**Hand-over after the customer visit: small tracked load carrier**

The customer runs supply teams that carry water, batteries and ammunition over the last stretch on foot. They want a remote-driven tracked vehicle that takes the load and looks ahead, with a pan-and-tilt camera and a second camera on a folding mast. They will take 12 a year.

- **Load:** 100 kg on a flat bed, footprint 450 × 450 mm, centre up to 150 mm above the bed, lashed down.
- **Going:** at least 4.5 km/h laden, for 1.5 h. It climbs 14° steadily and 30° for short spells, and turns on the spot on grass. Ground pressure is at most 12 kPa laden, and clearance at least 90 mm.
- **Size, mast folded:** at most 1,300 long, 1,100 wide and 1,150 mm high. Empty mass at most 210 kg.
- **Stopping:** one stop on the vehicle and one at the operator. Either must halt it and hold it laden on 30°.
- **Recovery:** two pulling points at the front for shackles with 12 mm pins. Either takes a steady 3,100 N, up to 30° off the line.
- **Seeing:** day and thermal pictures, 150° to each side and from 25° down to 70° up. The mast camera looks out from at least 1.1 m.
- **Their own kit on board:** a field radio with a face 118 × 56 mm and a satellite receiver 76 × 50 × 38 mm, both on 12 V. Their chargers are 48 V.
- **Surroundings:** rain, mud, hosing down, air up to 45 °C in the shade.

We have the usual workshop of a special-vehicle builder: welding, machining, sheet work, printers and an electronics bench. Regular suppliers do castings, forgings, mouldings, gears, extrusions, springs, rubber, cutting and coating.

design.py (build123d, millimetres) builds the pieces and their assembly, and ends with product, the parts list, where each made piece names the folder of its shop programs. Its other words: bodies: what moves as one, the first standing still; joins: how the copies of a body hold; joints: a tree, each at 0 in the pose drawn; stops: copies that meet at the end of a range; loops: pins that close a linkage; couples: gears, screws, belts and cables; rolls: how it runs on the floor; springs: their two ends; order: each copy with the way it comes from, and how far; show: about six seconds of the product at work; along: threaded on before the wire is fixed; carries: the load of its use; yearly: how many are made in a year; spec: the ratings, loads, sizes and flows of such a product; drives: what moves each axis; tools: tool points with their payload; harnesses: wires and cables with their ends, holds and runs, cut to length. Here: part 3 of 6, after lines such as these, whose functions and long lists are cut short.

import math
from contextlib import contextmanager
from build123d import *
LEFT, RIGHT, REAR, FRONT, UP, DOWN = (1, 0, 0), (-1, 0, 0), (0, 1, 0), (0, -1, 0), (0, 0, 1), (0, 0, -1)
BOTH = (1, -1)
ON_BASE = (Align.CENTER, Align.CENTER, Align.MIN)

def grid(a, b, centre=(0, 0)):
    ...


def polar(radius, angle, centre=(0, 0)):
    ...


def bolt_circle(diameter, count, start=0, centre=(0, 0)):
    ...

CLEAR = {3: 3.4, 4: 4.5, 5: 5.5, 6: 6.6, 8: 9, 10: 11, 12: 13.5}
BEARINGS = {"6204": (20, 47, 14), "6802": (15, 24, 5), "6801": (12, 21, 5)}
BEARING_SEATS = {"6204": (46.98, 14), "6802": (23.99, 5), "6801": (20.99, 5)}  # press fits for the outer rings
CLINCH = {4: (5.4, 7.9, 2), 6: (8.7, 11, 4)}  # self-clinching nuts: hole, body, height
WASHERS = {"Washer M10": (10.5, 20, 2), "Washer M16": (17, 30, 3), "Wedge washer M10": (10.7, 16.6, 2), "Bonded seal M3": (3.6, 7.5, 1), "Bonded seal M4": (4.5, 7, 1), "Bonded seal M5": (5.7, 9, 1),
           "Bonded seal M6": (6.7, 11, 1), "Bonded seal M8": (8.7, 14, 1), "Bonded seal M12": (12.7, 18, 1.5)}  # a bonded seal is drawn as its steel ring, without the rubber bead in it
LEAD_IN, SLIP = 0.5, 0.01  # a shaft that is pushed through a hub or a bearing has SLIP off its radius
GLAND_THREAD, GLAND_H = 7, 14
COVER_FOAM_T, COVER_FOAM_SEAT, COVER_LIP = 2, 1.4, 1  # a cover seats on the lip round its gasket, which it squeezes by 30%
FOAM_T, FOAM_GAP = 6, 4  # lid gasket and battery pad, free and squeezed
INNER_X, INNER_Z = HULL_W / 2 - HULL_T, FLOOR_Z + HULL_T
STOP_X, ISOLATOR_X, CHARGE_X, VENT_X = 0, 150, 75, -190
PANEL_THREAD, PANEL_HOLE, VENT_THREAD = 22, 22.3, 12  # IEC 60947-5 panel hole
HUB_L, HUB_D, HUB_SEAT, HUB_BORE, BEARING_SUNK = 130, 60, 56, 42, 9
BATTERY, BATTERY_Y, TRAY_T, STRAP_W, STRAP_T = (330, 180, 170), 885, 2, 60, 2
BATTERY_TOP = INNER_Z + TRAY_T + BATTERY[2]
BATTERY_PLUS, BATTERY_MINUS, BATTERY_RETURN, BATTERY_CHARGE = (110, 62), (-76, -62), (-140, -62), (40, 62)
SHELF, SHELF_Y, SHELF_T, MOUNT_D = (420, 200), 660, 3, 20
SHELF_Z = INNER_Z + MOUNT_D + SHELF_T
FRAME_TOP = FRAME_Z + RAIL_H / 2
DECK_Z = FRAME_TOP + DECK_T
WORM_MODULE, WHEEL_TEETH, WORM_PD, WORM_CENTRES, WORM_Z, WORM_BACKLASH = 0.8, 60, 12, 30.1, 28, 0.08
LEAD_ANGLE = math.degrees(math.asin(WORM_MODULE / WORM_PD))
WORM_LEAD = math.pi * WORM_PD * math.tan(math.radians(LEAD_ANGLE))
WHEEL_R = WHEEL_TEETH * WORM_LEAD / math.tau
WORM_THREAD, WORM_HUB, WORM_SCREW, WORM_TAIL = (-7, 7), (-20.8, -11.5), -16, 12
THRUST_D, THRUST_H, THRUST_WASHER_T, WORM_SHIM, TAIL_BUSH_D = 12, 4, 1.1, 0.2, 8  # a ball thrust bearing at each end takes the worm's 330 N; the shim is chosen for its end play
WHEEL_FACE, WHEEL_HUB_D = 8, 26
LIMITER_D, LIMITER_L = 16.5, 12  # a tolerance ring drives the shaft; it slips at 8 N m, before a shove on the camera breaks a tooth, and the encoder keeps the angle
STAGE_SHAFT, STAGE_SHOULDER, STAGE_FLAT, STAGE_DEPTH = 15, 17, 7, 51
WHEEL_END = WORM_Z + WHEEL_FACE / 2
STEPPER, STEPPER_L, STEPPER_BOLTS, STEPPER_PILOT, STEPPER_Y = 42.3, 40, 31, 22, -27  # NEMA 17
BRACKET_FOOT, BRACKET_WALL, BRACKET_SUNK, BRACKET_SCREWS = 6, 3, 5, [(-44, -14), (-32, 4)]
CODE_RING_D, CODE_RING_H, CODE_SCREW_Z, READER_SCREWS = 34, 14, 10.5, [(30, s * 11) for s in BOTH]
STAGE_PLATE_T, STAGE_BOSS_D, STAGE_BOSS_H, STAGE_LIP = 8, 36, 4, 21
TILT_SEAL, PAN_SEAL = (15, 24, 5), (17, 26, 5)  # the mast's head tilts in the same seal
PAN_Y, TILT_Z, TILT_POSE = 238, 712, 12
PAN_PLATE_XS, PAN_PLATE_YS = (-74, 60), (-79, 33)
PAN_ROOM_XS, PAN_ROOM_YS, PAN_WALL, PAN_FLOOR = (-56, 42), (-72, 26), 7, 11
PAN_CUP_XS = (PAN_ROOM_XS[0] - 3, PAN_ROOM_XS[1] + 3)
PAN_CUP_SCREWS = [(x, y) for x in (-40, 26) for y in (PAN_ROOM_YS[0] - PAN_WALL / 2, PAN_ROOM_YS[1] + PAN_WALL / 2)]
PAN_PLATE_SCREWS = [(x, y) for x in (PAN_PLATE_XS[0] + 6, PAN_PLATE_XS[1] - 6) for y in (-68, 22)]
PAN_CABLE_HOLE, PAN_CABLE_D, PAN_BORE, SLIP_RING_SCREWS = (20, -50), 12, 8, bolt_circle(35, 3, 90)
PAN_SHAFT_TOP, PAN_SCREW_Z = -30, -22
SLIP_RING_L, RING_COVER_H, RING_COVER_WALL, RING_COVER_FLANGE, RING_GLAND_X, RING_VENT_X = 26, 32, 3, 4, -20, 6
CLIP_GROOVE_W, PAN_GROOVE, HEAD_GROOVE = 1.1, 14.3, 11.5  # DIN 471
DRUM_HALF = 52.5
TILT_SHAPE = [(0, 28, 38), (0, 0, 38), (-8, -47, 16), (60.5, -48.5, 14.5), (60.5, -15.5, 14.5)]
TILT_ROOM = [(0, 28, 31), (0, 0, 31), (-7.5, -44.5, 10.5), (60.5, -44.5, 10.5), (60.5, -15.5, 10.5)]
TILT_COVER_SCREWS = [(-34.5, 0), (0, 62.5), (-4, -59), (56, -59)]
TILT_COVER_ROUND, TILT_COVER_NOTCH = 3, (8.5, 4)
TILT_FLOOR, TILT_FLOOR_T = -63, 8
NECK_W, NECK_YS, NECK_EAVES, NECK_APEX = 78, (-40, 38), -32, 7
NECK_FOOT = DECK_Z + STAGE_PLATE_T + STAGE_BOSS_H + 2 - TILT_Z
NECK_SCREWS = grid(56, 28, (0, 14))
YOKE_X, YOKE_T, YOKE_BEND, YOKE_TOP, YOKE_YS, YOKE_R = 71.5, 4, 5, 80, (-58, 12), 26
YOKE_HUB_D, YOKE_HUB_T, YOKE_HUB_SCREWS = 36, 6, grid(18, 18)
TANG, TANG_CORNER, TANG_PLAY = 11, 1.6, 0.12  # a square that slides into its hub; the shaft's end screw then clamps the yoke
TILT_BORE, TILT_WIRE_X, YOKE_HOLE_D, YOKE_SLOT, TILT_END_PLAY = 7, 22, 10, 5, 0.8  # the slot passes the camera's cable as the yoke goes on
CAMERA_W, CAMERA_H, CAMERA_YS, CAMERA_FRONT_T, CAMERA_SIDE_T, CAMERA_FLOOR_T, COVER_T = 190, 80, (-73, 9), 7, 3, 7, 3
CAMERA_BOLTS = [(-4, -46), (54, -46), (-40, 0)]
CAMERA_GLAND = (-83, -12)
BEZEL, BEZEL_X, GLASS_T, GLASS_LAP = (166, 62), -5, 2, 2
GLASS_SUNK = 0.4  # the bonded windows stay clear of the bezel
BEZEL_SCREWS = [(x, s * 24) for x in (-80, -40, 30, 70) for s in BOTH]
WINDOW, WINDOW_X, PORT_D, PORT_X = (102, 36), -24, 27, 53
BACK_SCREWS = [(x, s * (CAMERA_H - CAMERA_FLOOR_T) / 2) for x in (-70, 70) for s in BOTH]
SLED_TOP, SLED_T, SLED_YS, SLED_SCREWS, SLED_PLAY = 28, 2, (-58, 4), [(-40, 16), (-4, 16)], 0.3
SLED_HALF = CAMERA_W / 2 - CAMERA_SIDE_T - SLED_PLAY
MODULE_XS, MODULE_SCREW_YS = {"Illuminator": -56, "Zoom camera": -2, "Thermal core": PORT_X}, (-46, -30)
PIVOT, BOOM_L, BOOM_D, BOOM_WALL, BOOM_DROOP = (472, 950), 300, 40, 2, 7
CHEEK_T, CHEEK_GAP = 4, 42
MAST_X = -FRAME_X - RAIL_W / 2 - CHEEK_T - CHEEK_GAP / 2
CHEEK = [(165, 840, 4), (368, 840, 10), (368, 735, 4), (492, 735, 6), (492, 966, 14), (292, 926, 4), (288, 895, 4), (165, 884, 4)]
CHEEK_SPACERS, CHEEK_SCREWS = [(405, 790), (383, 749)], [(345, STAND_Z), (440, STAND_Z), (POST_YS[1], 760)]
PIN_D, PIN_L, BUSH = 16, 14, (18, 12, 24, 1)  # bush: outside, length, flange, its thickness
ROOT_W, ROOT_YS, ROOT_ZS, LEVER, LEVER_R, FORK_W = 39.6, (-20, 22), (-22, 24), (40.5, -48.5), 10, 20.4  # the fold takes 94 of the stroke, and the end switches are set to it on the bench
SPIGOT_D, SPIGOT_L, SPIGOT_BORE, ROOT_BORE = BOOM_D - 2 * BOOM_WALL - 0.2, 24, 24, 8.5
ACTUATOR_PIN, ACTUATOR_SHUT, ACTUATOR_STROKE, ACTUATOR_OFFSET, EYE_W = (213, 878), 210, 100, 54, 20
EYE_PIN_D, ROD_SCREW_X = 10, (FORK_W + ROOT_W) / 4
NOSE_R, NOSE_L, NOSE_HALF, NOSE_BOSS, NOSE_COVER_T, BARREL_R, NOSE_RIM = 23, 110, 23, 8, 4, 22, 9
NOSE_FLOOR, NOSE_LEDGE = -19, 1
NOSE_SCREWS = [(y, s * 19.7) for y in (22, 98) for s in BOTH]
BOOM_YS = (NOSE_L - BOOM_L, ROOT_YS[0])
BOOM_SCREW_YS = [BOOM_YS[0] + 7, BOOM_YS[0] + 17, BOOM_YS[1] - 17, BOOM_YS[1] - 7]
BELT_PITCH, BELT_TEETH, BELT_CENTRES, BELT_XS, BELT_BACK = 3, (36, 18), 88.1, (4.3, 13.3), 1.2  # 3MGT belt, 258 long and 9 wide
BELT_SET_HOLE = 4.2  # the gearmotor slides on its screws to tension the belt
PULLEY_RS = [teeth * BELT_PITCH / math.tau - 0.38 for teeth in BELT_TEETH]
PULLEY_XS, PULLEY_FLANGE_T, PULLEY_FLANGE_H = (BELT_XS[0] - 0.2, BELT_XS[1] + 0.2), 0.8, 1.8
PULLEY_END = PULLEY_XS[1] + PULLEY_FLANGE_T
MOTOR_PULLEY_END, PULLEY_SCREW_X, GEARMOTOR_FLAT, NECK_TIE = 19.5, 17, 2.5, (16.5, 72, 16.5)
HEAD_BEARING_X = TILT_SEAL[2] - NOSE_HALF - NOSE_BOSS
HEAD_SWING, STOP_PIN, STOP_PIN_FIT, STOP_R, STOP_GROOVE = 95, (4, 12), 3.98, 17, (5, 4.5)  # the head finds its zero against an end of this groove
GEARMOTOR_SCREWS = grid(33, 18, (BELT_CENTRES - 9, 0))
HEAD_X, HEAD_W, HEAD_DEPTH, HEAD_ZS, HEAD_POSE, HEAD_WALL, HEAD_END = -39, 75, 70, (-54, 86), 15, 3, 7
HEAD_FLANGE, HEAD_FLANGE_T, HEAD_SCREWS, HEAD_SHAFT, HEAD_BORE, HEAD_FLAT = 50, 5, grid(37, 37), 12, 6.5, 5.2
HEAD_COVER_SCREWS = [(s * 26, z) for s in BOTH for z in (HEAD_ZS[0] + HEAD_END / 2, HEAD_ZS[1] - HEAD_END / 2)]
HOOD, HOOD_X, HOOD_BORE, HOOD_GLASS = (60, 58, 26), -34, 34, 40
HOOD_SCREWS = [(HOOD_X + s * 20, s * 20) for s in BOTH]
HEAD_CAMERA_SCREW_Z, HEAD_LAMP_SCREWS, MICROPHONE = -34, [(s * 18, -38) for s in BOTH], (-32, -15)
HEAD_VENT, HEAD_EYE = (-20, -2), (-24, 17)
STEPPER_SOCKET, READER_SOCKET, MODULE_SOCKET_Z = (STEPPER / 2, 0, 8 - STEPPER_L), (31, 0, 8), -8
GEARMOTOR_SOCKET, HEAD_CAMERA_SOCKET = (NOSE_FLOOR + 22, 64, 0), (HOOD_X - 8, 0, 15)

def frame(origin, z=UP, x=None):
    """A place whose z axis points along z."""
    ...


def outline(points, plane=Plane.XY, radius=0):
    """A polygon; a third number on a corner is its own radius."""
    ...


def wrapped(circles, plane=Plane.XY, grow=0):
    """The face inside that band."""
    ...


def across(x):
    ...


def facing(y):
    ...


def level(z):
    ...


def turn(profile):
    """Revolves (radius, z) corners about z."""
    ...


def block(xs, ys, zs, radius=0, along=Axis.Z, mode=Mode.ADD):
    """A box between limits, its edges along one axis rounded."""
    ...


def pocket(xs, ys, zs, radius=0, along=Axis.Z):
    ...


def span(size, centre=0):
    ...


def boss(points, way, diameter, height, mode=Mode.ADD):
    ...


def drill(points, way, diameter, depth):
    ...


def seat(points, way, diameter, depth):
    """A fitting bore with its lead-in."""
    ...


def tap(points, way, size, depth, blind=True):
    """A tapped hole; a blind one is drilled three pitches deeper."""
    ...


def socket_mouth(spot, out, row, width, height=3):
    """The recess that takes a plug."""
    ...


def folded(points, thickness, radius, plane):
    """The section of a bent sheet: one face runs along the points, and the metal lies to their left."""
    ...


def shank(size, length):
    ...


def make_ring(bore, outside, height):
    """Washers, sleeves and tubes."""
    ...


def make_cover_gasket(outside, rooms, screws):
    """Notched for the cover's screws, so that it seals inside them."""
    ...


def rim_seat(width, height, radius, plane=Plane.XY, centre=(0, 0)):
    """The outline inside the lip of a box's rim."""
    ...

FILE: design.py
WHEEL_TIP = WHEEL_R + WORM_MODULE
LIMITER_END = CODE_RING_H + LEAD_IN + LIMITER_L
WORM_WHEEL_PROFILE = [(LIMITER_D / 2, CODE_RING_H + LEAD_IN), (LIMITER_D / 2 + LEAD_IN, CODE_RING_H), (WHEEL_HUB_D / 2, CODE_RING_H), (WHEEL_HUB_D / 2, WHEEL_END - WHEEL_FACE), (WHEEL_TIP, WHEEL_END - WHEEL_FACE),
                      (WHEEL_TIP, WHEEL_END), (STAGE_SHAFT / 2 + 0.3, WHEEL_END), (STAGE_SHAFT / 2, WHEEL_END - 0.3), (STAGE_SHAFT / 2, LIMITER_END), (LIMITER_D / 2, LIMITER_END)]


def wheel_teeth(z):
    """The involute teeth at height z; a tooth points at the worm in the mid-plane."""
    involute = lambda angle: math.tan(angle) - angle
    base = WHEEL_R * math.cos(math.radians(20))
    half = lambda r: math.degrees((WORM_LEAD / 2 - WORM_BACKLASH) / (2 * WHEEL_R) + involute(math.radians(20)) - involute(math.acos(base / r)))
    twist = math.degrees((z - WORM_Z) * math.tan(math.radians(LEAD_ANGLE)) / WHEEL_R)
    radii = (WHEEL_R - 1.25 * WORM_MODULE, WHEEL_R, WHEEL_TIP)
    flanks = [[polar(r, twist + k * 360 / WHEEL_TEETH - s * half(r)) for r in radii[::s]] for k in range(WHEEL_TEETH) for s in BOTH]
    with BuildSketch(level(z)) as teeth:
        edges = [Edge.make_three_point_arc(*flank) for flank in flanks] + [Edge.make_line(flanks[k - 1][2], flank[0]) for k, flank in enumerate(flanks)]
        add(Face(Wire(edges)))
    return teeth.sketch.face()


def make_worm_wheel():
    start = WHEEL_END - WHEEL_FACE
    twist = math.degrees(WHEEL_FACE * math.tan(math.radians(LEAD_ANGLE)) / WHEEL_R)
    with BuildPart() as wheel:
        add(Solid.extrude_linear_with_rotation(wheel_teeth(start), (0, 0, start), (0, 0, WHEEL_FACE), twist))
        drill([(0, 0, start)], UP, WHEEL_HUB_D - 4, WHEEL_FACE)
        turn(WORM_WHEEL_PROFILE[:3] + [(WHEEL_HUB_D / 2, WHEEL_END)] + WORM_WHEEL_PROFILE[-4:])
    return wheel.part


def make_tolerance_ring():
    """Its sprung waves as one plain ring"""
    return make_ring(STAGE_SHAFT - 0.06, LIMITER_D + 0.04, LIMITER_L)


def make_motor_bracket():
    """Holds the stepper and the worm's tail bush in line."""
    x, wall = -WORM_CENTRES, STEPPER_Y + BRACKET_WALL
    tail = (WORM_TAIL, WORM_TAIL + 7)
    with BuildPart() as bracket:
        extrude(outline([(x - 21, STEPPER_Y), (x + 21, STEPPER_Y), (x + 21, wall), (x + 7.5, wall, 9), (x + 7.5, tail[1]), (x - 7.5, tail[1]), (x - 7.5, tail[0] - 4, 9), (x - 21, -8)]), BRACKET_FOOT, dir=UP)
        block(span(42, x), (STEPPER_Y, wall), (0, WORM_Z + 21))
        block(span(15, x), tail, (0, WORM_Z + 8))
        drill([(x, STEPPER_Y, WORM_Z)], REAR, STEPPER_PILOT, BRACKET_WALL)
        drill([(u, STEPPER_Y, v) for u, v in grid(STEPPER_BOLTS, STEPPER_BOLTS, (x, WORM_Z))], REAR, CLEAR[3], BRACKET_WALL)
        drill([(x, tail[0], WORM_Z)], REAR, TAIL_BUSH_D, 7)
        tap([(u, v, 0) for u, v in BRACKET_SCREWS], UP, 4, BRACKET_FOOT, blind=False)
    return bracket.part


def make_stepper_case():
    with BuildPart() as case:
        block(span(STEPPER), span(STEPPER), (-STEPPER_L, 0))
        chamfer(case.edges().filter_by(Axis.Z), 4.5)
        boss([(0, 0, 0)], UP, STEPPER_PILOT - 0.05, 2)
        drill([(0, 0, 2)], DOWN, 5.1, STEPPER_L)
        drill([(0, 0, -8)], DOWN, 22.4, 23)
        drill([(x, y, 0) for x, y in grid(STEPPER_BOLTS, STEPPER_BOLTS)], DOWN, 3, 4.5)
        socket_mouth(STEPPER_SOCKET, LEFT, REAR, 10, 4.7)
    return case.part


def make_stepper_rotor():
    with BuildPart() as rotor:
        boss([(0, 0, 24)], DOWN, 5, 61)
        boss([(0, 0, -8.1)], DOWN, 22, 22.8)
        pocket((-3, -2), span(5), (9, 24))
    return rotor.part


def make_code_ring():
    with BuildPart() as ring:
        turn([(STAGE_SHAFT / 2, 0), (STAGE_SHOULDER / 2, 0), (STAGE_SHOULDER / 2, 1), (CODE_RING_D / 2, 1), (CODE_RING_D / 2, 7), (12, 7), (12, CODE_RING_H), (STAGE_SHAFT / 2, CODE_RING_H)])
        drill([(0, 0, CODE_SCREW_Z)], REAR, 4, 12)
    return ring.part


def make_code_reader():
    with BuildPart() as reader:
        block((CODE_RING_D / 2 + 0.3, 35), span(30), (0, 8), 2)
        drill([(x, y, 0) for x, y in READER_SCREWS], UP, CLEAR[3], 8)
        socket_mouth(READER_SOCKET, UP, REAR, 5.2)
    return reader.part


def stage_bearing_seat(seal):
    """In a plate whose inner face is z = 0: bearing, lip and seal."""
    outside = -STAGE_PLATE_T - STAGE_BOSS_H
    boss([(0, 0, outside)], UP, STAGE_BOSS_D, STAGE_BOSS_H)
    drill([(0, 0, 0)], DOWN, STAGE_LIP, -outside)
    seat([(0, 0, 0)], DOWN, *BEARING_SEATS["6802"])
    seat([(0, 0, outside)], UP, *seal[1:])


def stage_fixings():
    drill([(x, y, 0) for x, y in BRACKET_SCREWS], DOWN, CLEAR[4], STAGE_PLATE_T)
    drill([(x, y, -STAGE_PLATE_T) for x, y in BRACKET_SCREWS], UP, 8, BRACKET_SUNK)
    tap([(x, y, 0) for x, y in READER_SCREWS], DOWN, 3, STAGE_PLATE_T, blind=False)


def stage_flat():
    pocket(span(STAGE_SHAFT), (STAGE_FLAT, STAGE_SHAFT), span(8, CODE_SCREW_Z))


# ---- Pan-tilt unit
def make_pan_plate():
    with BuildPart() as plate:
        block(PAN_PLATE_XS, PAN_PLATE_YS, (-STAGE_PLATE_T, 0), 6)
        stage_bearing_seat(PAN_SEAL)
        stage_fixings()
        drill([(x, y, 0) for x, y in PAN_CUP_SCREWS], DOWN, CLEAR[3], STAGE_PLATE_T)
        drill([(x, y, 0) for x, y in PAN_PLATE_SCREWS], DOWN, CLEAR[4], STAGE_PLATE_T)
    return plate.part


def make_pan_cup():
    bottom = STAGE_DEPTH + PAN_FLOOR
    with BuildPart() as cup:
        block(PAN_CUP_XS, PAN_PLATE_YS, (0, bottom), 8)
        pocket(PAN_ROOM_XS, PAN_ROOM_YS, (0, STAGE_DEPTH), 8.5)
        seat([(0, 0, STAGE_DEPTH)], UP, *BEARING_SEATS["6802"])
        drill([(0, 0, STAGE_DEPTH)], UP, STAGE_LIP + 1.5, PAN_FLOOR)
        drill([(*PAN_CABLE_HOLE, STAGE_DEPTH)], UP, PAN_CABLE_D, PAN_FLOOR)
        for z, way in ((0, UP), (bottom, DOWN)):
            tap([(x, y, z) for x, y in PAN_CUP_SCREWS], way, 3, 9)
        tap([(x, y, bottom) for x, y in SLIP_RING_SCREWS], DOWN, 3, 7)
    return cup.part


STAGE_FIT = STAGE_SHAFT / 2
PAN_SHOULDER_Z, PAN_CLIP_Z = -BEARINGS["6802"][2], STAGE_DEPTH + BEARINGS["6802"][2]
PAN_SHAFT_PROFILE = [(PAN_BORE / 2, PAN_SHAFT_TOP), (STAGE_SHOULDER / 2 - LEAD_IN, PAN_SHAFT_TOP), (STAGE_SHOULDER / 2 - 0.01, PAN_SHAFT_TOP + 1), (STAGE_SHOULDER / 2 - 0.01, PAN_SHOULDER_Z), (STAGE_FIT, PAN_SHOULDER_Z),
                     (STAGE_FIT, PAN_CLIP_Z), (PAN_GROOVE / 2, PAN_CLIP_Z),
                     (PAN_GROOVE / 2, PAN_CLIP_Z + CLIP_GROOVE_W), (STAGE_FIT, PAN_CLIP_Z + CLIP_GROOVE_W), (STAGE_FIT, PAN_CLIP_Z + 3.5), (STAGE_FIT - LEAD_IN, PAN_CLIP_Z + 4), (PAN_BORE / 2, PAN_CLIP_Z + 4)]


def make_pan_shaft():
    with BuildPart() as shaft:
        turn(PAN_SHAFT_PROFILE)
        stage_flat()
        pocket(span(STAGE_SHAFT), (STAGE_SHOULDER / 2 - 1, STAGE_SHAFT), span(10, PAN_SCREW_Z))
    return shaft.part


PAN_SPACER_PROFILE = [(STAGE_SHAFT / 2 + 0.1, WHEEL_END), (10, WHEEL_END), (10, STAGE_DEPTH - 1.2), (8.8, STAGE_DEPTH), (STAGE_SHAFT / 2 + 0.1, STAGE_DEPTH)]


def make_pan_spacer():
    with BuildPart() as spacer:
        turn(PAN_SPACER_PROFILE)
    return spacer.part


SLIP_RING_Z = STAGE_DEPTH + PAN_FLOOR


def make_slip_ring():
    with BuildPart() as stator:
        boss([(0, 0, SLIP_RING_Z)], UP, 44, 2.5)
        boss([(0, 0, SLIP_RING_Z)], UP, 22, SLIP_RING_L)
        drill([(0, 0, SLIP_RING_Z)], UP, PAN_BORE + 0.1, 21.1)
        drill([(x, y, SLIP_RING_Z) for x, y in SLIP_RING_SCREWS], UP, CLEAR[3], 2.5)
    return stator.part


def make_slip_ring_rotor():
    with BuildPart() as rotor:
        boss([(0, 0, SLIP_RING_Z - 10)], UP, PAN_BORE - 0.05, 31)
    return rotor.part


RING_COVER_XS = (PAN_ROOM_XS[0] + 1, PAN_ROOM_XS[1] - 1)
RING_FITTINGS = {name: (x, PAN_ROOM_YS[0], SLIP_RING_Z + (RING_COVER_H + 1) / 2) for name, x in (("gland", RING_GLAND_X), ("vent", RING_VENT_X))}


def ring_cover_seat(plane):
    return rim_seat(PAN_CUP_XS[1] - PAN_CUP_XS[0], PAN_PLATE_YS[1] - PAN_PLATE_YS[0], 7, plane, (sum(PAN_CUP_XS) / 2, sum(PAN_PLATE_YS) / 2))


def ring_cover_room(plane):
    return outline(grid(*[b - a - 2 * RING_COVER_WALL for a, b in (RING_COVER_XS, PAN_ROOM_YS)], (sum(RING_COVER_XS) / 2, sum(PAN_ROOM_YS) / 2)), plane, 3)


def make_slip_ring_cover():
    """Shuts the slip ring in with the gearbox."""
    with BuildPart() as cover:
        block(PAN_CUP_XS, PAN_PLATE_YS, (SLIP_RING_Z, SLIP_RING_Z + RING_COVER_FLANGE), 8)
        block(RING_COVER_XS, PAN_ROOM_YS, (SLIP_RING_Z, SLIP_RING_Z + RING_COVER_H), 6)
        fillet(cover.edges().group_by(Axis.Z)[-1], 2)
        extrude(ring_cover_room(level(SLIP_RING_Z)), RING_COVER_H - RING_COVER_WALL, dir=UP, mode=Mode.SUBTRACT)
        extrude(ring_cover_seat(level(SLIP_RING_Z)), COVER_FOAM_SEAT, dir=UP, mode=Mode.SUBTRACT)
        drill([(x, y, SLIP_RING_Z) for x, y in PAN_CUP_SCREWS], UP, CLEAR[3], RING_COVER_FLANGE)
        drill(RING_FITTINGS.values(), REAR, VENT_THREAD + 0.3, RING_COVER_WALL)
    return cover.part


def make_slip_ring_gasket():
    return make_cover_gasket(ring_cover_seat(Plane.XY), [ring_cover_room(Plane.XY)], PAN_CUP_SCREWS)


def make_pedestal():
    """The column under the drum, with its gabled front; the origin is on the tilt axis."""
    half, shaft_top = NECK_W / 2, DECK_Z - PAN_SHAFT_TOP - TILT_Z
    with BuildPart() as neck:
        gable = [(-half, NECK_FOOT), (half, NECK_FOOT), (half, NECK_EAVES), (0, NECK_APEX, 4), (-half, NECK_EAVES)]
        extrude(outline(gable, facing(NECK_YS[0])), NECK_YS[1] - NECK_YS[0], dir=REAR)
        extrude(wrapped(TILT_SHAPE, Plane.YZ), NECK_W, both=True, mode=Mode.SUBTRACT)
        seat([(0, 0, NECK_FOOT)], UP, STAGE_SHOULDER, shaft_top - NECK_FOOT)
        drill([(0, 0, NECK_FOOT)], UP, 12, TILT_FLOOR - NECK_FOOT)
        drill([(x, y, NECK_FOOT) for x, y in NECK_SCREWS], UP, CLEAR[5], TILT_FLOOR - NECK_FOOT)
        drill([(x, y, NECK_FOOT) for x, y in NECK_SCREWS], UP, 10, 7)
        screw_z = DECK_Z - PAN_SCREW_Z - TILT_Z
        tap([(0, 0, screw_z)], FRONT, 6, 22, blind=False)
        drill([(0, NECK_YS[0], screw_z)], REAR, 7, -NECK_YS[0] - 22)
    return neck.part


def make_tilt_drum():
    with BuildPart() as drum:
        extrude(wrapped(TILT_SHAPE, Plane.YZ), DRUM_HALF, both=True)
        extrude(wrapped(TILT_ROOM, Plane.YZ), DRUM_HALF, both=True, mode=Mode.SUBTRACT)
        for s in BOTH:
            tap([(s * DRUM_HALF, y, z) for y, z in TILT_COVER_SCREWS], (-s, 0, 0), 3, 9)
        tap([(x, y, TILT_FLOOR) for x, y in NECK_SCREWS], UP, 5, TILT_FLOOR_T, blind=False)
        drill([(0, 0, TILT_FLOOR)], UP, 12, TILT_FLOOR_T)
    return drum.part


def make_drum_cover(side):
    """z = 0 is the face on the drum, and x points up."""
    shape = [(z, side * y, r) for y, z, r in TILT_SHAPE][::-side]
    with BuildPart() as cover:
        extrude(wrapped(shape), STAGE_PLATE_T, dir=DOWN)
        fillet(cover.edges().group_by(Axis.Z)[0], TILT_COVER_ROUND)
        stage_bearing_seat(TILT_SEAL)
        for diameter, depth in ((CLEAR[3], STAGE_PLATE_T), TILT_COVER_NOTCH):
            drill([(z, side * y, -STAGE_PLATE_T) for y, z in TILT_COVER_SCREWS], UP, diameter, depth)
        if side < 0:
            stage_fixings()
    return cover.part


def make_drive_cover():
    return make_drum_cover(-1)


def make_end_cover():
    return make_drum_cover(1)


TILT_ENDS, TILT_BORE_END = (DRUM_HALF - YOKE_X + TILT_END_PLAY, DRUM_HALF + YOKE_X), DRUM_HALF + TILT_WIRE_X - 10

TILT_SHAFT_PROFILE = [(TILT_BORE / 2, TILT_ENDS[0]), (STAGE_FIT, TILT_ENDS[0]), (STAGE_FIT, WHEEL_END), (STAGE_SHOULDER / 2, WHEEL_END), (STAGE_SHOULDER / 2, 2 * DRUM_HALF), (STAGE_FIT, 2 * DRUM_HALF), (STAGE_FIT, TILT_ENDS[1]),
                      (0, TILT_ENDS[1]), (0, TILT_BORE_END + 0.3 * TILT_BORE), (TILT_BORE / 2, TILT_BORE_END)]


def make_tilt_shaft():
    """A square tang at each end drives the yoke; the camera's wires enter by the slot and leave by the bore."""
    with BuildPart() as shaft:
        turn(TILT_SHAFT_PROFILE)
        stage_flat()
        with BuildSketch(level(TILT_ENDS[0]), level(TILT_ENDS[1] - YOKE_HUB_T)):
            Circle(STAGE_SHAFT)
            RectangleRounded(TANG - TANG_PLAY, TANG - TANG_PLAY, TANG_CORNER, mode=Mode.SUBTRACT)
        extrude(amount=YOKE_HUB_T, mode=Mode.SUBTRACT)
        with BuildSketch(facing(TILT_BORE / 2 - 1)):
            with Locations((0, DRUM_HALF + TILT_WIRE_X - 8)):
                SlotOverall(24, TILT_BORE + 0.5, rotation=90)
        extrude(amount=STAGE_SHAFT, mode=Mode.SUBTRACT)
        tap([(0, 0, TILT_ENDS[1])], DOWN, 6, 14)
    return shaft.part


def make_yoke_hub():
    with BuildPart() as hub:
        with BuildSketch():
            Circle(YOKE_HUB_D / 2)
            RectangleRounded(TANG, TANG, TANG_CORNER, mode=Mode.SUBTRACT)
        extrude(amount=YOKE_HUB_T)
        tap([(x, y, 0) for x, y in YOKE_HUB_SCREWS], UP, 4, YOKE_HUB_T, blind=False)
    return hub.part


def make_yoke():
    outer = YOKE_X + YOKE_T
    with BuildPart() as yoke:
        extrude(folded([(outer, -YOKE_R), (outer, YOKE_TOP), (-outer, YOKE_TOP), (-outer, -YOKE_R)], YOKE_T, YOKE_BEND, Plane.XZ), 70, both=True)
        arm = [(YOKE_YS[0], YOKE_TOP), (YOKE_YS[0], YOKE_TOP - 22, 10), (-22, -YOKE_R, 20), (YOKE_R, -YOKE_R, 20), (YOKE_YS[1], YOKE_TOP - 22, 10), (YOKE_YS[1], YOKE_TOP)]
        extrude(outline(arm, Plane.YZ), outer, both=True, mode=Mode.INTERSECT)
        drill([(-outer, y, z) for y, z in YOKE_HUB_SCREWS], LEFT, CLEAR[4], 2 * outer)
        drill([(0, 0, 0)], LEFT, CLEAR[6], outer)
        drill([(0, 0, 0)], RIGHT, YOKE_HOLE_D, outer)
        pocket((-outer, 0), span(YOKE_SLOT), (-YOKE_R, 0))
        drill([(x, y, YOKE_TOP) for x, y in CAMERA_BOLTS], DOWN, CLEAR[6], YOKE_T)
    return yoke.part


def make_camera_box():
    """z = 0 is the height of the lenses; the back is open."""
    front, back = CAMERA_YS
    with BuildPart() as box:
        block(span(CAMERA_W), CAMERA_YS, span(CAMERA_H), 5, Axis.Y)
        pocket(span(CAMERA_W - 2 * CAMERA_SIDE_T), (front + CAMERA_FRONT_T, back), span(CAMERA_H - 2 * CAMERA_FLOOR_T), 8.5, Axis.Y)
        extrude(rim_seat(CAMERA_W, CAMERA_H, 5.5, facing(back)), COVER_FOAM_SEAT, dir=FRONT, mode=Mode.SUBTRACT)
        for lap, depth in ((0, CAMERA_FRONT_T), (GLASS_LAP, GLASS_T + GLASS_SUNK)):
            pocket(span(WINDOW[0] + 2 * lap, WINDOW_X), (front, front + depth), span(WINDOW[1] + 2 * lap), 6 + lap, Axis.Y)
            drill([(PORT_X, front, 0)], REAR, PORT_D + 2 * lap, depth)
        tap([(x, front, z) for x, z in BEZEL_SCREWS], REAR, 4, CAMERA_FRONT_T, blind=False)
        tap([(x, back, z) for x, z in BACK_SCREWS], FRONT, 3, 9)
        tap([(x, y, -CAMERA_H / 2) for x, y in CAMERA_BOLTS], UP, 6, CAMERA_FLOOR_T, blind=False)
        tap([(*CAMERA_GLAND, -CAMERA_H / 2)], UP, 8, CAMERA_FLOOR_T + 2, blind=False)
        drill([(-CAMERA_W / 2, y, z) for y, z in SLED_SCREWS], LEFT, CLEAR[4], CAMERA_W)
    return box.part


def make_bezel():
    with BuildPart() as bezel:
        block(span(BEZEL[0], BEZEL_X), (-COVER_T, 0), span(BEZEL[1]), 8, Axis.Y)
        pocket(span(WINDOW[0], WINDOW_X), (-COVER_T, 0), span(WINDOW[1]), 6, Axis.Y)
        drill([(PORT_X, 0, 0)], FRONT, PORT_D, COVER_T)
        drill([(x, 0, z) for x, z in BEZEL_SCREWS], FRONT, CLEAR[4], COVER_T)
    return bezel.part


def make_camera_window():
    lap = GLASS_LAP - 0.2
    with BuildPart() as glass:
        block(span(WINDOW[0] + 2 * lap), (0, GLASS_T), span(WINDOW[1] + 2 * lap), 6 + lap, Axis.Y)
    return glass.part


def make_camera_gasket():
    return make_cover_gasket(rim_seat(CAMERA_W, CAMERA_H, 5.5), [outline(grid(CAMERA_W - 2 * CAMERA_SIDE_T - 2, CAMERA_H - 2 * CAMERA_FLOOR_T - 2), radius=7.5)], BACK_SCREWS)


def make_camera_back():
    with BuildPart() as back:
        block(span(CAMERA_W), (0, COVER_T), span(CAMERA_H), 5, Axis.Y)
        drill([(x, 0, z) for x, z in BACK_SCREWS], REAR, CLEAR[3], COVER_T)
    return back.part


def make_module_carrier():
    half = SLED_HALF
    with BuildPart() as sled:
        extrude(folded([(half, 8), (half, SLED_TOP), (-half, SLED_TOP), (-half, 8)], SLED_T, SLED_T, facing(SLED_YS[0])), SLED_YS[1] - SLED_YS[0], dir=REAR)
        drill([(-half, y, z) for y, z in SLED_SCREWS], LEFT, CLINCH[4][0], 2 * half)
        drill([(x, y, SLED_TOP) for x in MODULE_XS.values() for y in MODULE_SCREW_YS], DOWN, CLEAR[3], SLED_T)
    return sled.part


MODULE_FRONT = CAMERA_YS[0] + CAMERA_FRONT_T + 8
MODULES = {"Illuminator": (30, 34, 36, 26, 2), "Zoom camera": (42, 44, 46, 34, 6), "Thermal core": (28, 28, 36, 24, 4)}  # width, height, length, lens, pins


def make_camera_module(name):
    """Looks along -y, and hangs by the pad on its top."""
    width, height, length, lens, pins = MODULES[name]
    with BuildPart() as module:
        block(span(width), (MODULE_FRONT, MODULE_FRONT + length), span(height), 2, Axis.Y)
        block(span(12), (MODULE_SCREW_YS[0] - 5, MODULE_SCREW_YS[1] + 5), (0, SLED_TOP - SLED_T))
        if name == "Illuminator":
            block(span(lens), (MODULE_FRONT - 11, MODULE_FRONT), span(lens + 2), 2, Axis.Y)
        else:
            boss([(0, MODULE_FRONT, 0)], FRONT, lens, 11)
        drill([(0, MODULE_FRONT - 11, 0)], REAR, lens - 7, 1.5)
        drill([(0, y, SLED_TOP - SLED_T) for y in MODULE_SCREW_YS], DOWN, 3, 7)
        socket_mouth((0, MODULE_FRONT + length, MODULE_SOCKET_Z), REAR, LEFT, 2 * pins + 2, 4.7)
    return module.part


# ---- Mast
def make_cheek(inner):
    with BuildPart() as cheek:
        extrude(outline(CHEEK, Plane.YZ), CHEEK_T, dir=LEFT)
        drill([(0, y, z) for y, z in (PIVOT, *CHEEK_SPACERS)], LEFT, 8.4, CHEEK_T)
        drill([(0, *ACTUATOR_PIN)], LEFT, 5.3, CHEEK_T)
        if inner:
            drill([(0, y, z) for y, z in CHEEK_SCREWS], LEFT, CLEAR[6], CHEEK_T)
    return cheek.part


def make_inner_cheek():
    return make_cheek(True)


def make_outer_cheek():
    return make_cheek(False)


def pin_profile(diameter, length):
    r = diameter / 2
    return [(0, 0), (r - LEAD_IN, 0), (r, LEAD_IN), (r, length - LEAD_IN), (r - LEAD_IN, length), (0, length)]


PIVOT_PIN_PROFILE, CHEEK_SPACER_PROFILE, EYE_PIN_PROFILE = pin_profile(PIN_D - 0.05, PIN_L), pin_profile(PIN_D, CHEEK_GAP), pin_profile(EYE_PIN_D, CHEEK_GAP)


def make_pivot_pin():
    with BuildPart() as pin:
        turn(PIVOT_PIN_PROFILE)
        tap([(0, 0, 0)], UP, 8, PIN_L, blind=False)
    return pin.part


def make_cheek_spacer():
    with BuildPart() as spacer:
        turn(CHEEK_SPACER_PROFILE)
        tap([(0, 0, 0)], UP, 8, 14)
        tap([(0, 0, CHEEK_GAP)], DOWN, 8, 14)
    return spacer.part


def make_eye_pin():
    with BuildPart() as pin:
        turn(EYE_PIN_PROFILE)
        tap([(0, 0, 0)], UP, 5, 10)
        tap([(0, 0, CHEEK_GAP)], DOWN, 5, 10)
    return pin.part


def make_pivot_bush():
    outside, length, flange, thick = BUSH
    with BuildPart() as bush:
        turn([(PIN_D / 2, thick - length), (outside / 2 + 0.04, thick - length), (outside / 2 + 0.04, 0), (flange / 2, 0), (flange / 2, thick), (PIN_D / 2, thick)])
    return bush.part


def boom_spigot(y, way):
    with Locations(frame((0, y, 0), way)):
        Cylinder(SPIGOT_D / 2, SPIGOT_L, align=ON_BASE)


def make_boom_root():
    """The pivot is the x axis and the boom points along -y; the forked lever takes the actuator's rod."""
    with BuildPart() as root:
        block(span(ROOT_W), ROOT_YS, ROOT_ZS, 2, Axis.X)
        extrude(wrapped([(4, -11, 14), (*LEVER, LEVER_R)], Plane.YZ), ROOT_W / 2, both=True)
        fillet([e for e in root.edges().filter_by(Axis.X) if e.is_interior], 7)
        pocket(span(FORK_W), (-20, 60), (-70, LEVER[1] + 18))
        boom_spigot(ROOT_YS[0], FRONT)
        for s in BOTH:
            seat([(s * ROOT_W / 2, 0, 0)], (-s, 0, 0), BUSH[0], ROOT_W)
        drill([(-ROOT_W / 2, *LEVER)], LEFT, EYE_PIN_D, ROOT_W)
        tap([(ROD_SCREW_X, *LEVER)], DOWN, 4, LEVER_R + 1, blind=False)
        drill([(0, ROOT_YS[0] - SPIGOT_L, 0)], REAR, ROOT_BORE, SPIGOT_L + ROOT_YS[1] - ROOT_YS[0])
        tap([(0, ROOT_YS[1], 0)], FRONT, 10, 10, blind=False)
        tap([(0, y, 0) for y in BOOM_SCREW_YS[2:]], DOWN, 4, SPIGOT_D / 2, blind=False)
    return root.part


def make_boom_tube():
    with BuildPart() as tube:
        boss([(0, BOOM_YS[0], 0)], REAR, BOOM_D, BOOM_YS[1] - BOOM_YS[0])
        drill([(0, BOOM_YS[0], 0)], REAR, BOOM_D - 2 * BOOM_WALL, BOOM_YS[1] - BOOM_YS[0])
        drill([(0, y, 0) for y in BOOM_SCREW_YS], DOWN, CLEAR[4], BOOM_D)
    return tube.part


def nose_outline(x, r=NOSE_R):
    return wrapped([(0, 0, r), (NOSE_L - 2, 2 - r, 2), (NOSE_L - 2, r - 2, 2)], across(x))


def neck_seat(plane):
    r = NOSE_R - COVER_LIP
    return wrapped([(0, 0, r), *[(NOSE_L - COVER_LIP - 5.5, s * (5.5 - r), 5.5) for s in BOTH]], plane)


def neck_rooms(motor_plane, pulley_plane, grow=0):
    return outline(grid(NOSE_L - 19 + 2 * grow, 33 + 2 * grow, ((NOSE_L + 11) / 2, 0)), motor_plane, 5.5), wrapped([(0, 0, 19.5), (22, 0, 16)], pulley_plane, grow)


def make_neck_gasket():
    return make_cover_gasket(neck_seat(Plane.XY), neck_rooms(Plane.XY, Plane.XY, -0.6), NOSE_SCREWS)


def make_neck_housing():
    """Holds the head's bearings, gearmotor and belt; the head's axis is x."""
    outer = -NOSE_HALF - NOSE_BOSS
    with BuildPart() as housing:
        extrude(nose_outline(0, BARREL_R), NOSE_HALF, both=True)
        extrude(nose_outline(NOSE_HALF), NOSE_RIM, dir=RIGHT)
        boss([(outer, 0, 0)], LEFT, 2 * BARREL_R, NOSE_BOSS)
        boom_spigot(NOSE_L, REAR)
        for room in neck_rooms(across(NOSE_FLOOR), across(NOSE_LEDGE)):
            extrude(room, 2 * NOSE_HALF, dir=LEFT, mode=Mode.SUBTRACT)
        extrude(neck_seat(across(NOSE_HALF)), COVER_FOAM_SEAT, dir=RIGHT, mode=Mode.SUBTRACT)
        drill([(outer, 0, 0)], LEFT, 18, NOSE_LEDGE - outer)
        seat([(outer, 0, 0)], LEFT, *TILT_SEAL[1:])
        seat([(HEAD_BEARING_X, 0, 0)], LEFT, *BEARING_SEATS["6801"])
        reach = HEAD_SWING - math.degrees((STOP_GROOVE[0] - STOP_PIN[0]) / 2 / STOP_R)
        with BuildSketch(across(outer)):
            SlotArc(Edge.make_three_point_arc(*[polar(STOP_R, HEAD_POSE - BOOM_DROOP - 90 + k * reach) for k in (-1, 0, 1)]), STOP_GROOVE[0])
        extrude(amount=STOP_GROOVE[1], mode=Mode.SUBTRACT)
        seat([(NOSE_LEDGE, 0, 0)], RIGHT, *BEARING_SEATS["6801"])
        drill([(0, NOSE_L + SPIGOT_L, 0)], FRONT, SPIGOT_BORE, SPIGOT_L + 8)
        drill([(-NOSE_HALF, y, z) for y, z in GEARMOTOR_SCREWS], LEFT, BELT_SET_HOLE, NOSE_HALF + NOSE_FLOOR)
        tap([(NOSE_HALF, y, z) for y, z in NOSE_SCREWS], RIGHT, 3, 8)
        tap([(0, y + BOOM_L, 0) for y in BOOM_SCREW_YS[:2]], DOWN, 4, SPIGOT_D / 2, blind=False)
    return housing.part


def make_belt_cover():
    with BuildPart() as cover:
        extrude(nose_outline(0), NOSE_COVER_T, dir=LEFT)
        drill([(0, y, z) for y, z in NOSE_SCREWS], LEFT, CLEAR[3], NOSE_COVER_T)
    return cover.part


def make_gearmotor():
    """Its back lies on the housing's floor; the output is the x axis, and the motor points along -y."""
    with BuildPart() as unit:
        block((NOSE_FLOOR, NOSE_FLOOR + 22), (-32, 14), span(32), 4, Axis.X)
        boss([(NOSE_FLOOR + 12.2, -32, 0)], FRONT, 24, 38)
        drill([(NOSE_FLOOR + 2, 0, 0)], LEFT, 6.1, 22)
        drill([(NOSE_FLOOR, y - BELT_CENTRES, z) for y, z in GEARMOTOR_SCREWS], LEFT, 3, 6)
        socket_mouth(Vector(GEARMOTOR_SOCKET) - (0, BELT_CENTRES, 0), LEFT, REAR, 8.2)
    return unit.part


def make_gearmotor_shaft():
    with BuildPart() as shaft:
        boss([(NOSE_FLOOR + 2.1, 0, 0)], LEFT, 6, MOTOR_PULLEY_END - NOSE_FLOOR - 2.1)
        pocket((PULLEY_XS[0] - PULLEY_FLANGE_T, MOTOR_PULLEY_END), span(6), (GEARMOTOR_FLAT, 4))
    return shaft.part


def make_pulley(index, hub_xs, hub, bore, flat, screw_x=None):
    """Toothed pulley on the x axis, with a flat in its bore. The motor's has two flanges; the head's has the outer one, and slides into the belt."""
    r, inner_flange = PULLEY_RS[index], PULLEY_XS[0] - PULLEY_FLANGE_T
    with BuildPart() as pulley:
        with BuildSketch(across(PULLEY_XS[0])):
            Circle(r)
            with PolarLocations(r - 0.3, BELT_TEETH[index]):
                Circle(0.9, mode=Mode.SUBTRACT)
        extrude(amount=PULLEY_XS[1] - PULLEY_XS[0])
        boss([(x, 0, 0) for x in (PULLEY_XS[1], inner_flange)[:index + 1]], LEFT, 2 * (r + PULLEY_FLANGE_H), PULLEY_FLANGE_T)
        boss([(hub_xs[0], 0, 0)], LEFT, hub, hub_xs[1] - hub_xs[0])
        with BuildSketch(Plane.YZ):
            Circle(bore / 2)
            with Locations((0, flat)):
                Rectangle(bore, bore, align=(Align.CENTER, Align.MIN), mode=Mode.SUBTRACT)
        extrude(amount=NOSE_HALF, mode=Mode.SUBTRACT)
        if screw_x:
            drill([(screw_x, 0, 0)], UP, 3, hub)
    return pulley.part


def make_head_belt():
    """Its teeth are left off"""
    pulleys = [(0, 0, PULLEY_RS[0]), (BELT_CENTRES, 0, PULLEY_RS[1])]
    with BuildPart() as belt:
        extrude(wrapped(pulleys, across(BELT_XS[0]), BELT_BACK), BELT_XS[1] - BELT_XS[0], dir=LEFT)
        extrude(wrapped(pulleys, across(BELT_XS[0])), BELT_XS[1] - BELT_XS[0], dir=LEFT, mode=Mode.SUBTRACT)
    return belt.part


HEAD_SHAFT_PROFILE = [(HEAD_BORE / 2, HEAD_X), (35, HEAD_X), (35, HEAD_X + HEAD_FLANGE_T), (TILT_SEAL[0] / 2, HEAD_X + HEAD_FLANGE_T), (TILT_SEAL[0] / 2, HEAD_BEARING_X - 0.8), (7.1, HEAD_BEARING_X),
                      (HEAD_SHAFT / 2, HEAD_BEARING_X), (HEAD_SHAFT / 2, PULLEY_END),
                      (HEAD_GROOVE / 2, PULLEY_END), (HEAD_GROOVE / 2, PULLEY_END + CLIP_GROOVE_W), (HEAD_SHAFT / 2, PULLEY_END + CLIP_GROOVE_W), (HEAD_SHAFT / 2, PULLEY_END + 2), (HEAD_SHAFT / 2 - LEAD_IN, PULLEY_END + 2.5),
                      (HEAD_BORE / 2 + 1, PULLEY_END + 2.5), (HEAD_BORE / 2, PULLEY_END + 1.5)]


def make_head_shaft():
    with BuildPart() as shaft:
        turn(HEAD_SHAFT_PROFILE)
        block(span(HEAD_FLANGE), span(HEAD_FLANGE), (HEAD_X, NOSE_HALF), 2, mode=Mode.INTERSECT)
        pocket(span(HEAD_SHAFT), (HEAD_FLAT, HEAD_SHAFT), (NOSE_LEDGE, NOSE_HALF))
        drill([(x, y, HEAD_X) for x, y in HEAD_SCREWS], UP, CLEAR[4], HEAD_FLANGE_T)
        drill([(0, -STOP_R, HEAD_X)], UP, STOP_PIN_FIT, HEAD_FLANGE_T)
    return shaft.part


HEAD_L, HEAD_MIDDLE = HEAD_ZS[1] - HEAD_ZS[0], (0, sum(HEAD_ZS) / 2)


def head_seat(plane):
    return rim_seat(HEAD_DEPTH, HEAD_L, 3.5, plane, HEAD_MIDDLE)


def make_head_gasket():
    return make_cover_gasket(head_seat(Plane.XY), [outline(grid(HEAD_DEPTH - 2 * HEAD_WALL - 2, HEAD_L - 2 * HEAD_END - 2, HEAD_MIDDLE), radius=7.5)], HEAD_COVER_SCREWS)


def make_head_box():
    """x = 0 is the face on the shaft's flange; the camera looks along -z."""
    outer, low, high = COVER_T - HEAD_W, *HEAD_ZS
    with BuildPart() as box:
        block((outer, 0), span(HEAD_DEPTH), HEAD_ZS, 2, Axis.X)
        pocket((outer, -6), span(HEAD_DEPTH - 2 * HEAD_WALL), (low + HEAD_END, high - HEAD_END), 8.5, Axis.X)
        extrude(head_seat(across(outer)), COVER_FOAM_SEAT, dir=LEFT, mode=Mode.SUBTRACT)
        drill([(0, 0, 0), (0, 0, HEAD_LAMP_SCREWS[0][1])], RIGHT, 10, 6)
        tap([(0, y, z) for y, z in HEAD_SCREWS + HEAD_LAMP_SCREWS], RIGHT, 4, 6, blind=False)
        tap([(outer, y, z) for y, z in HEAD_COVER_SCREWS], LEFT, 3, 9)
        drill([(HOOD_X, 0, low)], UP, HOOD_BORE, HEAD_END)
        tap([(x, y, low) for x, y in HOOD_SCREWS], UP, 4, HEAD_END, blind=False)
        drill([(HOOD_X - 6, -HEAD_DEPTH / 2, HEAD_CAMERA_SCREW_Z)], REAR, CLEAR[5], HEAD_WALL + 1)
        drill([(x, -HEAD_DEPTH / 2, z) for x, z in bolt_circle(10, 6, 30, MICROPHONE)], REAR, 1.5, HEAD_WALL)
    return box.part


def make_head_cover():
    with BuildPart() as cover:
        block((0, COVER_T), span(HEAD_DEPTH), HEAD_ZS, 2, Axis.X)
        drill([(0, y, z) for y, z in HEAD_COVER_SCREWS], LEFT, CLEAR[3], COVER_T)
        drill([(0, *HEAD_VENT)], LEFT, VENT_THREAD + 0.3, COVER_T)
        tap([(0, *HEAD_EYE)], LEFT, 3, COVER_T, blind=False)
    return cover.part


def make_head_eye():
    """Takes the lanyard of a lens cap."""
    with BuildPart() as eye:
        turn([*shank(3, 5), (3.5, 0), (3.5, 2), (1.5, 4), (0, 4)])
        with Locations(frame((0, 0, 8.5), REAR)):
            Torus(5, 1.2)
    return eye.part


def make_lens_hood():
    with BuildPart() as hood:
        block(span(HOOD[0], HOOD_X), span(HOOD[1]), (-HOOD[2], 0), 10)
        drill([(HOOD_X, 0, 0)], DOWN, HOOD_BORE, HOOD[2])
        drill([(HOOD_X, 0, -HOOD[2])], UP, HOOD_GLASS + 0.4, 10)
        drill([(x, y, 0) for x, y in HOOD_SCREWS], DOWN, CLEAR[4], HOOD[2])
        drill([(x, y, -HOOD[2]) for x, y in HOOD_SCREWS], UP, 8, HOOD[2] - 6)
    return hood.part


def make_head_camera():
    """Its lens barrel stands in the box's bore, and its foot lies on the front wall."""
    low = HEAD_ZS[0] + HEAD_END
    with BuildPart() as camera:
        block(span(36, HOOD_X - 2), span(44), (low, HEAD_CAMERA_SOCKET[2]), 2)
        block(span(20, HOOD_X - 6), (HEAD_WALL - HEAD_DEPTH / 2, 0), (low + 8.5, low + 22))
        boss([(HOOD_X, 0, low)], DOWN, HOOD_BORE - 0.2, 15)
        drill([(HOOD_X - 6, HEAD_WALL - HEAD_DEPTH / 2, HEAD_CAMERA_SCREW_Z)], REAR, 5, 9)
        socket_mouth(HEAD_CAMERA_SOCKET, UP, REAR, 8.2)
    return camera.part


def make_head_lamp():
    with BuildPart() as lamp:
        extrude(outline([(-30, -78), (26, -78), (26, -28), (-24, -28), (-24, -44), (-30, -48)], Plane.YZ, 1), 10, dir=LEFT)
        drill([(0, y, z) for y, z in HEAD_LAMP_SCREWS], LEFT, CLEAR[4], 12)
        drill([(6, y, z) for y, z in HEAD_LAMP_SCREWS], LEFT, 8, 6)
        drill([(5, y, -78) for y in (-18, -2, 14)], UP, 7, 1.5)
    return lamp.part


def make_actuator_housing():
    """The rear pin is the x axis, and the rod runs along y."""
    with BuildPart() as housing:
        extrude(wrapped([(0, -8, 20), (0, -ACTUATOR_OFFSET, 20)], facing(12)), 30, dir=REAR)
        block(span(EYE_W), (0, 12), span(18))
        boss([(-EYE_W / 2, 0, 0)], LEFT, 18, EYE_W)
        boss([(0, 42, 0)], REAR, 26, ACTUATOR_SHUT - 60)
        boss([(x, 12, z) for x, z in grid(30, 36, (0, -38))], FRONT, 5, 1)  # case screws
        drill([(0, 44, 0)], REAR, EYE_W + 0.1, ACTUATOR_SHUT)
        drill([(-EYE_W / 2, 0, 0)], LEFT, EYE_PIN_D + 0.1, EYE_W)
    return housing.part


ACTUATOR_LEAD = (0, 102, -ACTUATOR_OFFSET - 6)


def make_actuator_motor():
    with BuildPart() as motor:
        boss([ACTUATOR_LEAD], FRONT, 38, 60)
        fillet(motor.edges().group_by(Axis.Y)[-1], 3)
    return motor.part


def make_actuator_boot():
    """Under the gear case, over the setting screws of the end switches."""
    with BuildPart() as boot:
        turn([(0, 0), (9.5, 0), (7.5, 13, 3), (0, 13)])
    return boot.part


def make_actuator_rod():
    """Its eye is the origin."""
    with BuildPart() as rod:
        boss([(0, 11, 0)], FRONT, EYE_W, ACTUATOR_SHUT - 33)
        drill([(-EYE_W / 2, 0, 0)], LEFT, EYE_PIN_D + 0.1, EYE_W)
    return rod.part


# ---- Where each copy stands, what it moves with, and the order of assembly
PLACES, BODIES, JOINS, SCREWS, HOLDS, STEPS = {}, {"hull": []}, [], {}, {}, [[]]
JOINTS, COUPLES, DRIVES, STOPS, SPRINGS = [], [], [], [], []
SCREW_STANDARDS = {"Cap screw": "ISO4762 M", "Button screw": "ISO7380 M", "Hexagon bolt": "ISO4017 M", "Set screw": "ISO4026 M", "Tapping screw": "TAPPING "}


def point(place, local=(0, 0, 0)):
    return [round(v, 3) for v in (place * Pos(*local)).position]


def heading(place, local=UP):
    return [round(v, 6) for v in (place * Pos(*local)).position - place.position]


def stand(piece, place, body="hull", **joins):
    """Adds a copy; weld=[copies], press=[copies] and so on join it."""
    PLACES.setdefault(piece, []).append(place)
    copy = f"{piece}-{len(PLACES[piece])}"
    BODIES.setdefault(body, []).append(copy)
    JOINS.extend([copy, other, kind] for kind, others in joins.items() for other in others)
    return copy


def bring(copies, way=None, travel=40):
    """One step: from a direction, along a path of moves, or in place."""
    how = {} if way is None else {"in_place": way} if isinstance(way, str) else {"path": way} if isinstance(way[0], (list, tuple)) else {"from": list(way), "travel": travel}
    STEPS[-1].append({"put": copies, **how})
    return copies


def put(piece, place, way=None, travel=40, body="hull", **joins):
    return bring([stand(piece, place, body, **joins)], way, travel)[0]


@contextmanager
def aside(name, way, travel=60):
    """What is put inside this block is built on the bench, and then fitted as one."""
    STEPS.append([])
    yield
    steps = STEPS.pop()
    STEPS[-1].append({"group": name, "steps": steps})
    bring([f"@{name}"], way, travel)


def several(piece, points, way, travel, body="hull", on=Pos(), then=(), **joins):
    """Copies that stand on the points and come in against way; then: further moves of their way out."""
    out = heading(on, way)
    return bring([stand(piece, on * frame(p, way), body, **joins) for p in points], [[travel * v for v in out], *then] if then else out, travel)


def screw(kind, size, length, points, way, body="hull", on=Pos(), then=(), washer=None):
    """Screws that bear at the points and look along way. Machine screws are set with medium thread locker, which also seals holes that are tapped through."""
    if washer:
        several(f"{washer} M{size}", points, way, length + 2, body, on, then)
        points = [Vector(p) + Vector(way) * WASHERS[f"{washer} M{size}"][2] for p in points]
    piece = f"{kind} {'' if kind == 'Tapping screw' else 'M'}{size}x{length}"
    SCREWS[piece] = {"bought": f"{SCREW_STANDARDS[kind]}{size}x{length}", "material": "stainless steel 304", "finish": "stainless steel"}
    return several(piece, points, way, length + 2, body, on, then)


def bearing(number, place, way, housing, outer_body, inner_body, sunk=BEARING_SUNK):
    rings = [stand(f"Bearing {number} outer", place, outer_body, press=[housing]), stand(f"Bearing {number} inner", place, inner_body)]
    return bring(rings, way, BEARINGS[number][2] + sunk + 2)[1]


def fit_gland(name, piece, spot, way, body, on):
    gland = several(piece, [spot], way, 10, body, on)[0]
    HOLDS[f"{name} gland"] = {"by": gland, "at": point(on, Vector(spot) + Vector(way) * (GLAND_H - 4)), "along": heading(on, way)}


def fit_tie_mounts(copy, body="hull", on=Pos()):
    for name, (host, spot, up, along) in TIE_MOUNTS.items():
        if host == copy:
            way_out = {"Hull wrap-1": [(-spot[0] / 10, 60 * up[1], 30), (0, 0, 330)], "Tilt drum-1": [(0, 0, 3), (80, 0, 0)]}.get(host, up)
            mount = put("Tie mount", on * frame(spot, up, Vector(along).cross(Vector(up))), way_out, 80, body, glue=[host])
            HOLDS[name] = {"tie": mount, "at": point(on, Vector(spot) + Vector(up) * 8.5), "along": heading(on, along)}


def hinge(name, on, at, axis, moves=None, **more):
    JOINTS.append({"name": name, "type": "hinge", "on": on, "moves": moves or name, "at": list(at), "axis": list(axis), **more})


def slide(name, on, at, axis, moves=None, **more):
    JOINTS.append({"name": name, "type": "slide", "on": on, "moves": moves or name, "at": list(at), "axis": list(axis), **more})


SIDES = {1: "left", -1: "right"}
SEALED = "Bonded seal"
LIFT = (0, 0, 200)  # out through the open top
LOOM_X, LOOM_YS, STRAP_TOP = 210, (480, 370, 260, 150), BATTERY_TOP + FOAM_GAP + STRAP_T
TIE_MOUNTS = {  # what each sticks to, where, the way that it stands, and the way that the cable runs
    **{f"{SIDES[s]} floor {k + 1}": ("Hull wrap-1", (s * LOOM_X, y, INNER_Z), UP, FRONT) for s in BOTH for k, y in enumerate(LOOM_YS)},
    **{f"{name} tie": ("Battery strap-1", (x, BATTERY_Y, STRAP_TOP), UP, FRONT) for name, x in (("plus", ISOLATOR_X), ("charge", CHARGE_X), ("stop", STOP_X))},
    **{f"minus tie {k + 1}": ("Electronics tray-1", (BATTERY_MINUS[0], SHELF_Y + y, SHELF_Z), UP, FRONT) for k, y in enumerate((60, -80))},
    "converter tie": ("Electronics tray-1", (0, SHELF_Y + 37, SHELF_Z), UP, RIGHT),
    "radio tie": ("Deck plate-1", (18, 400, DECK_Z), UP, FRONT),
    "receiver tie": ("Deck plate-1", (-140, 195, DECK_Z), UP, FRONT),
    "head tie": ("Deck plate-1", (-168, 380, DECK_Z), UP, REAR),
    "actuator tie": ("Deck plate-1", (-40, 503, DECK_Z), UP, RIGHT),
    "light tie": ("Deck plate-1", (150, 185, FRAME_TOP), DOWN, FRONT),
    "boom tie": ("Inner cheek-1", (MAST_X + CHEEK_GAP / 2, 474, 800), RIGHT, (0, 0.6, 0.8)),
    "cheek tie": ("Inner cheek-1", (MAST_X + CHEEK_GAP / 2, 415, 769), RIGHT, FRONT),
    "drum tie": ("Tilt drum-1", (28, 6, TILT_FLOOR + TILT_FLOOR_T), UP, LEFT),
    "camera tie": ("Head box-1", (-6, 0, 36), RIGHT, UP),
}
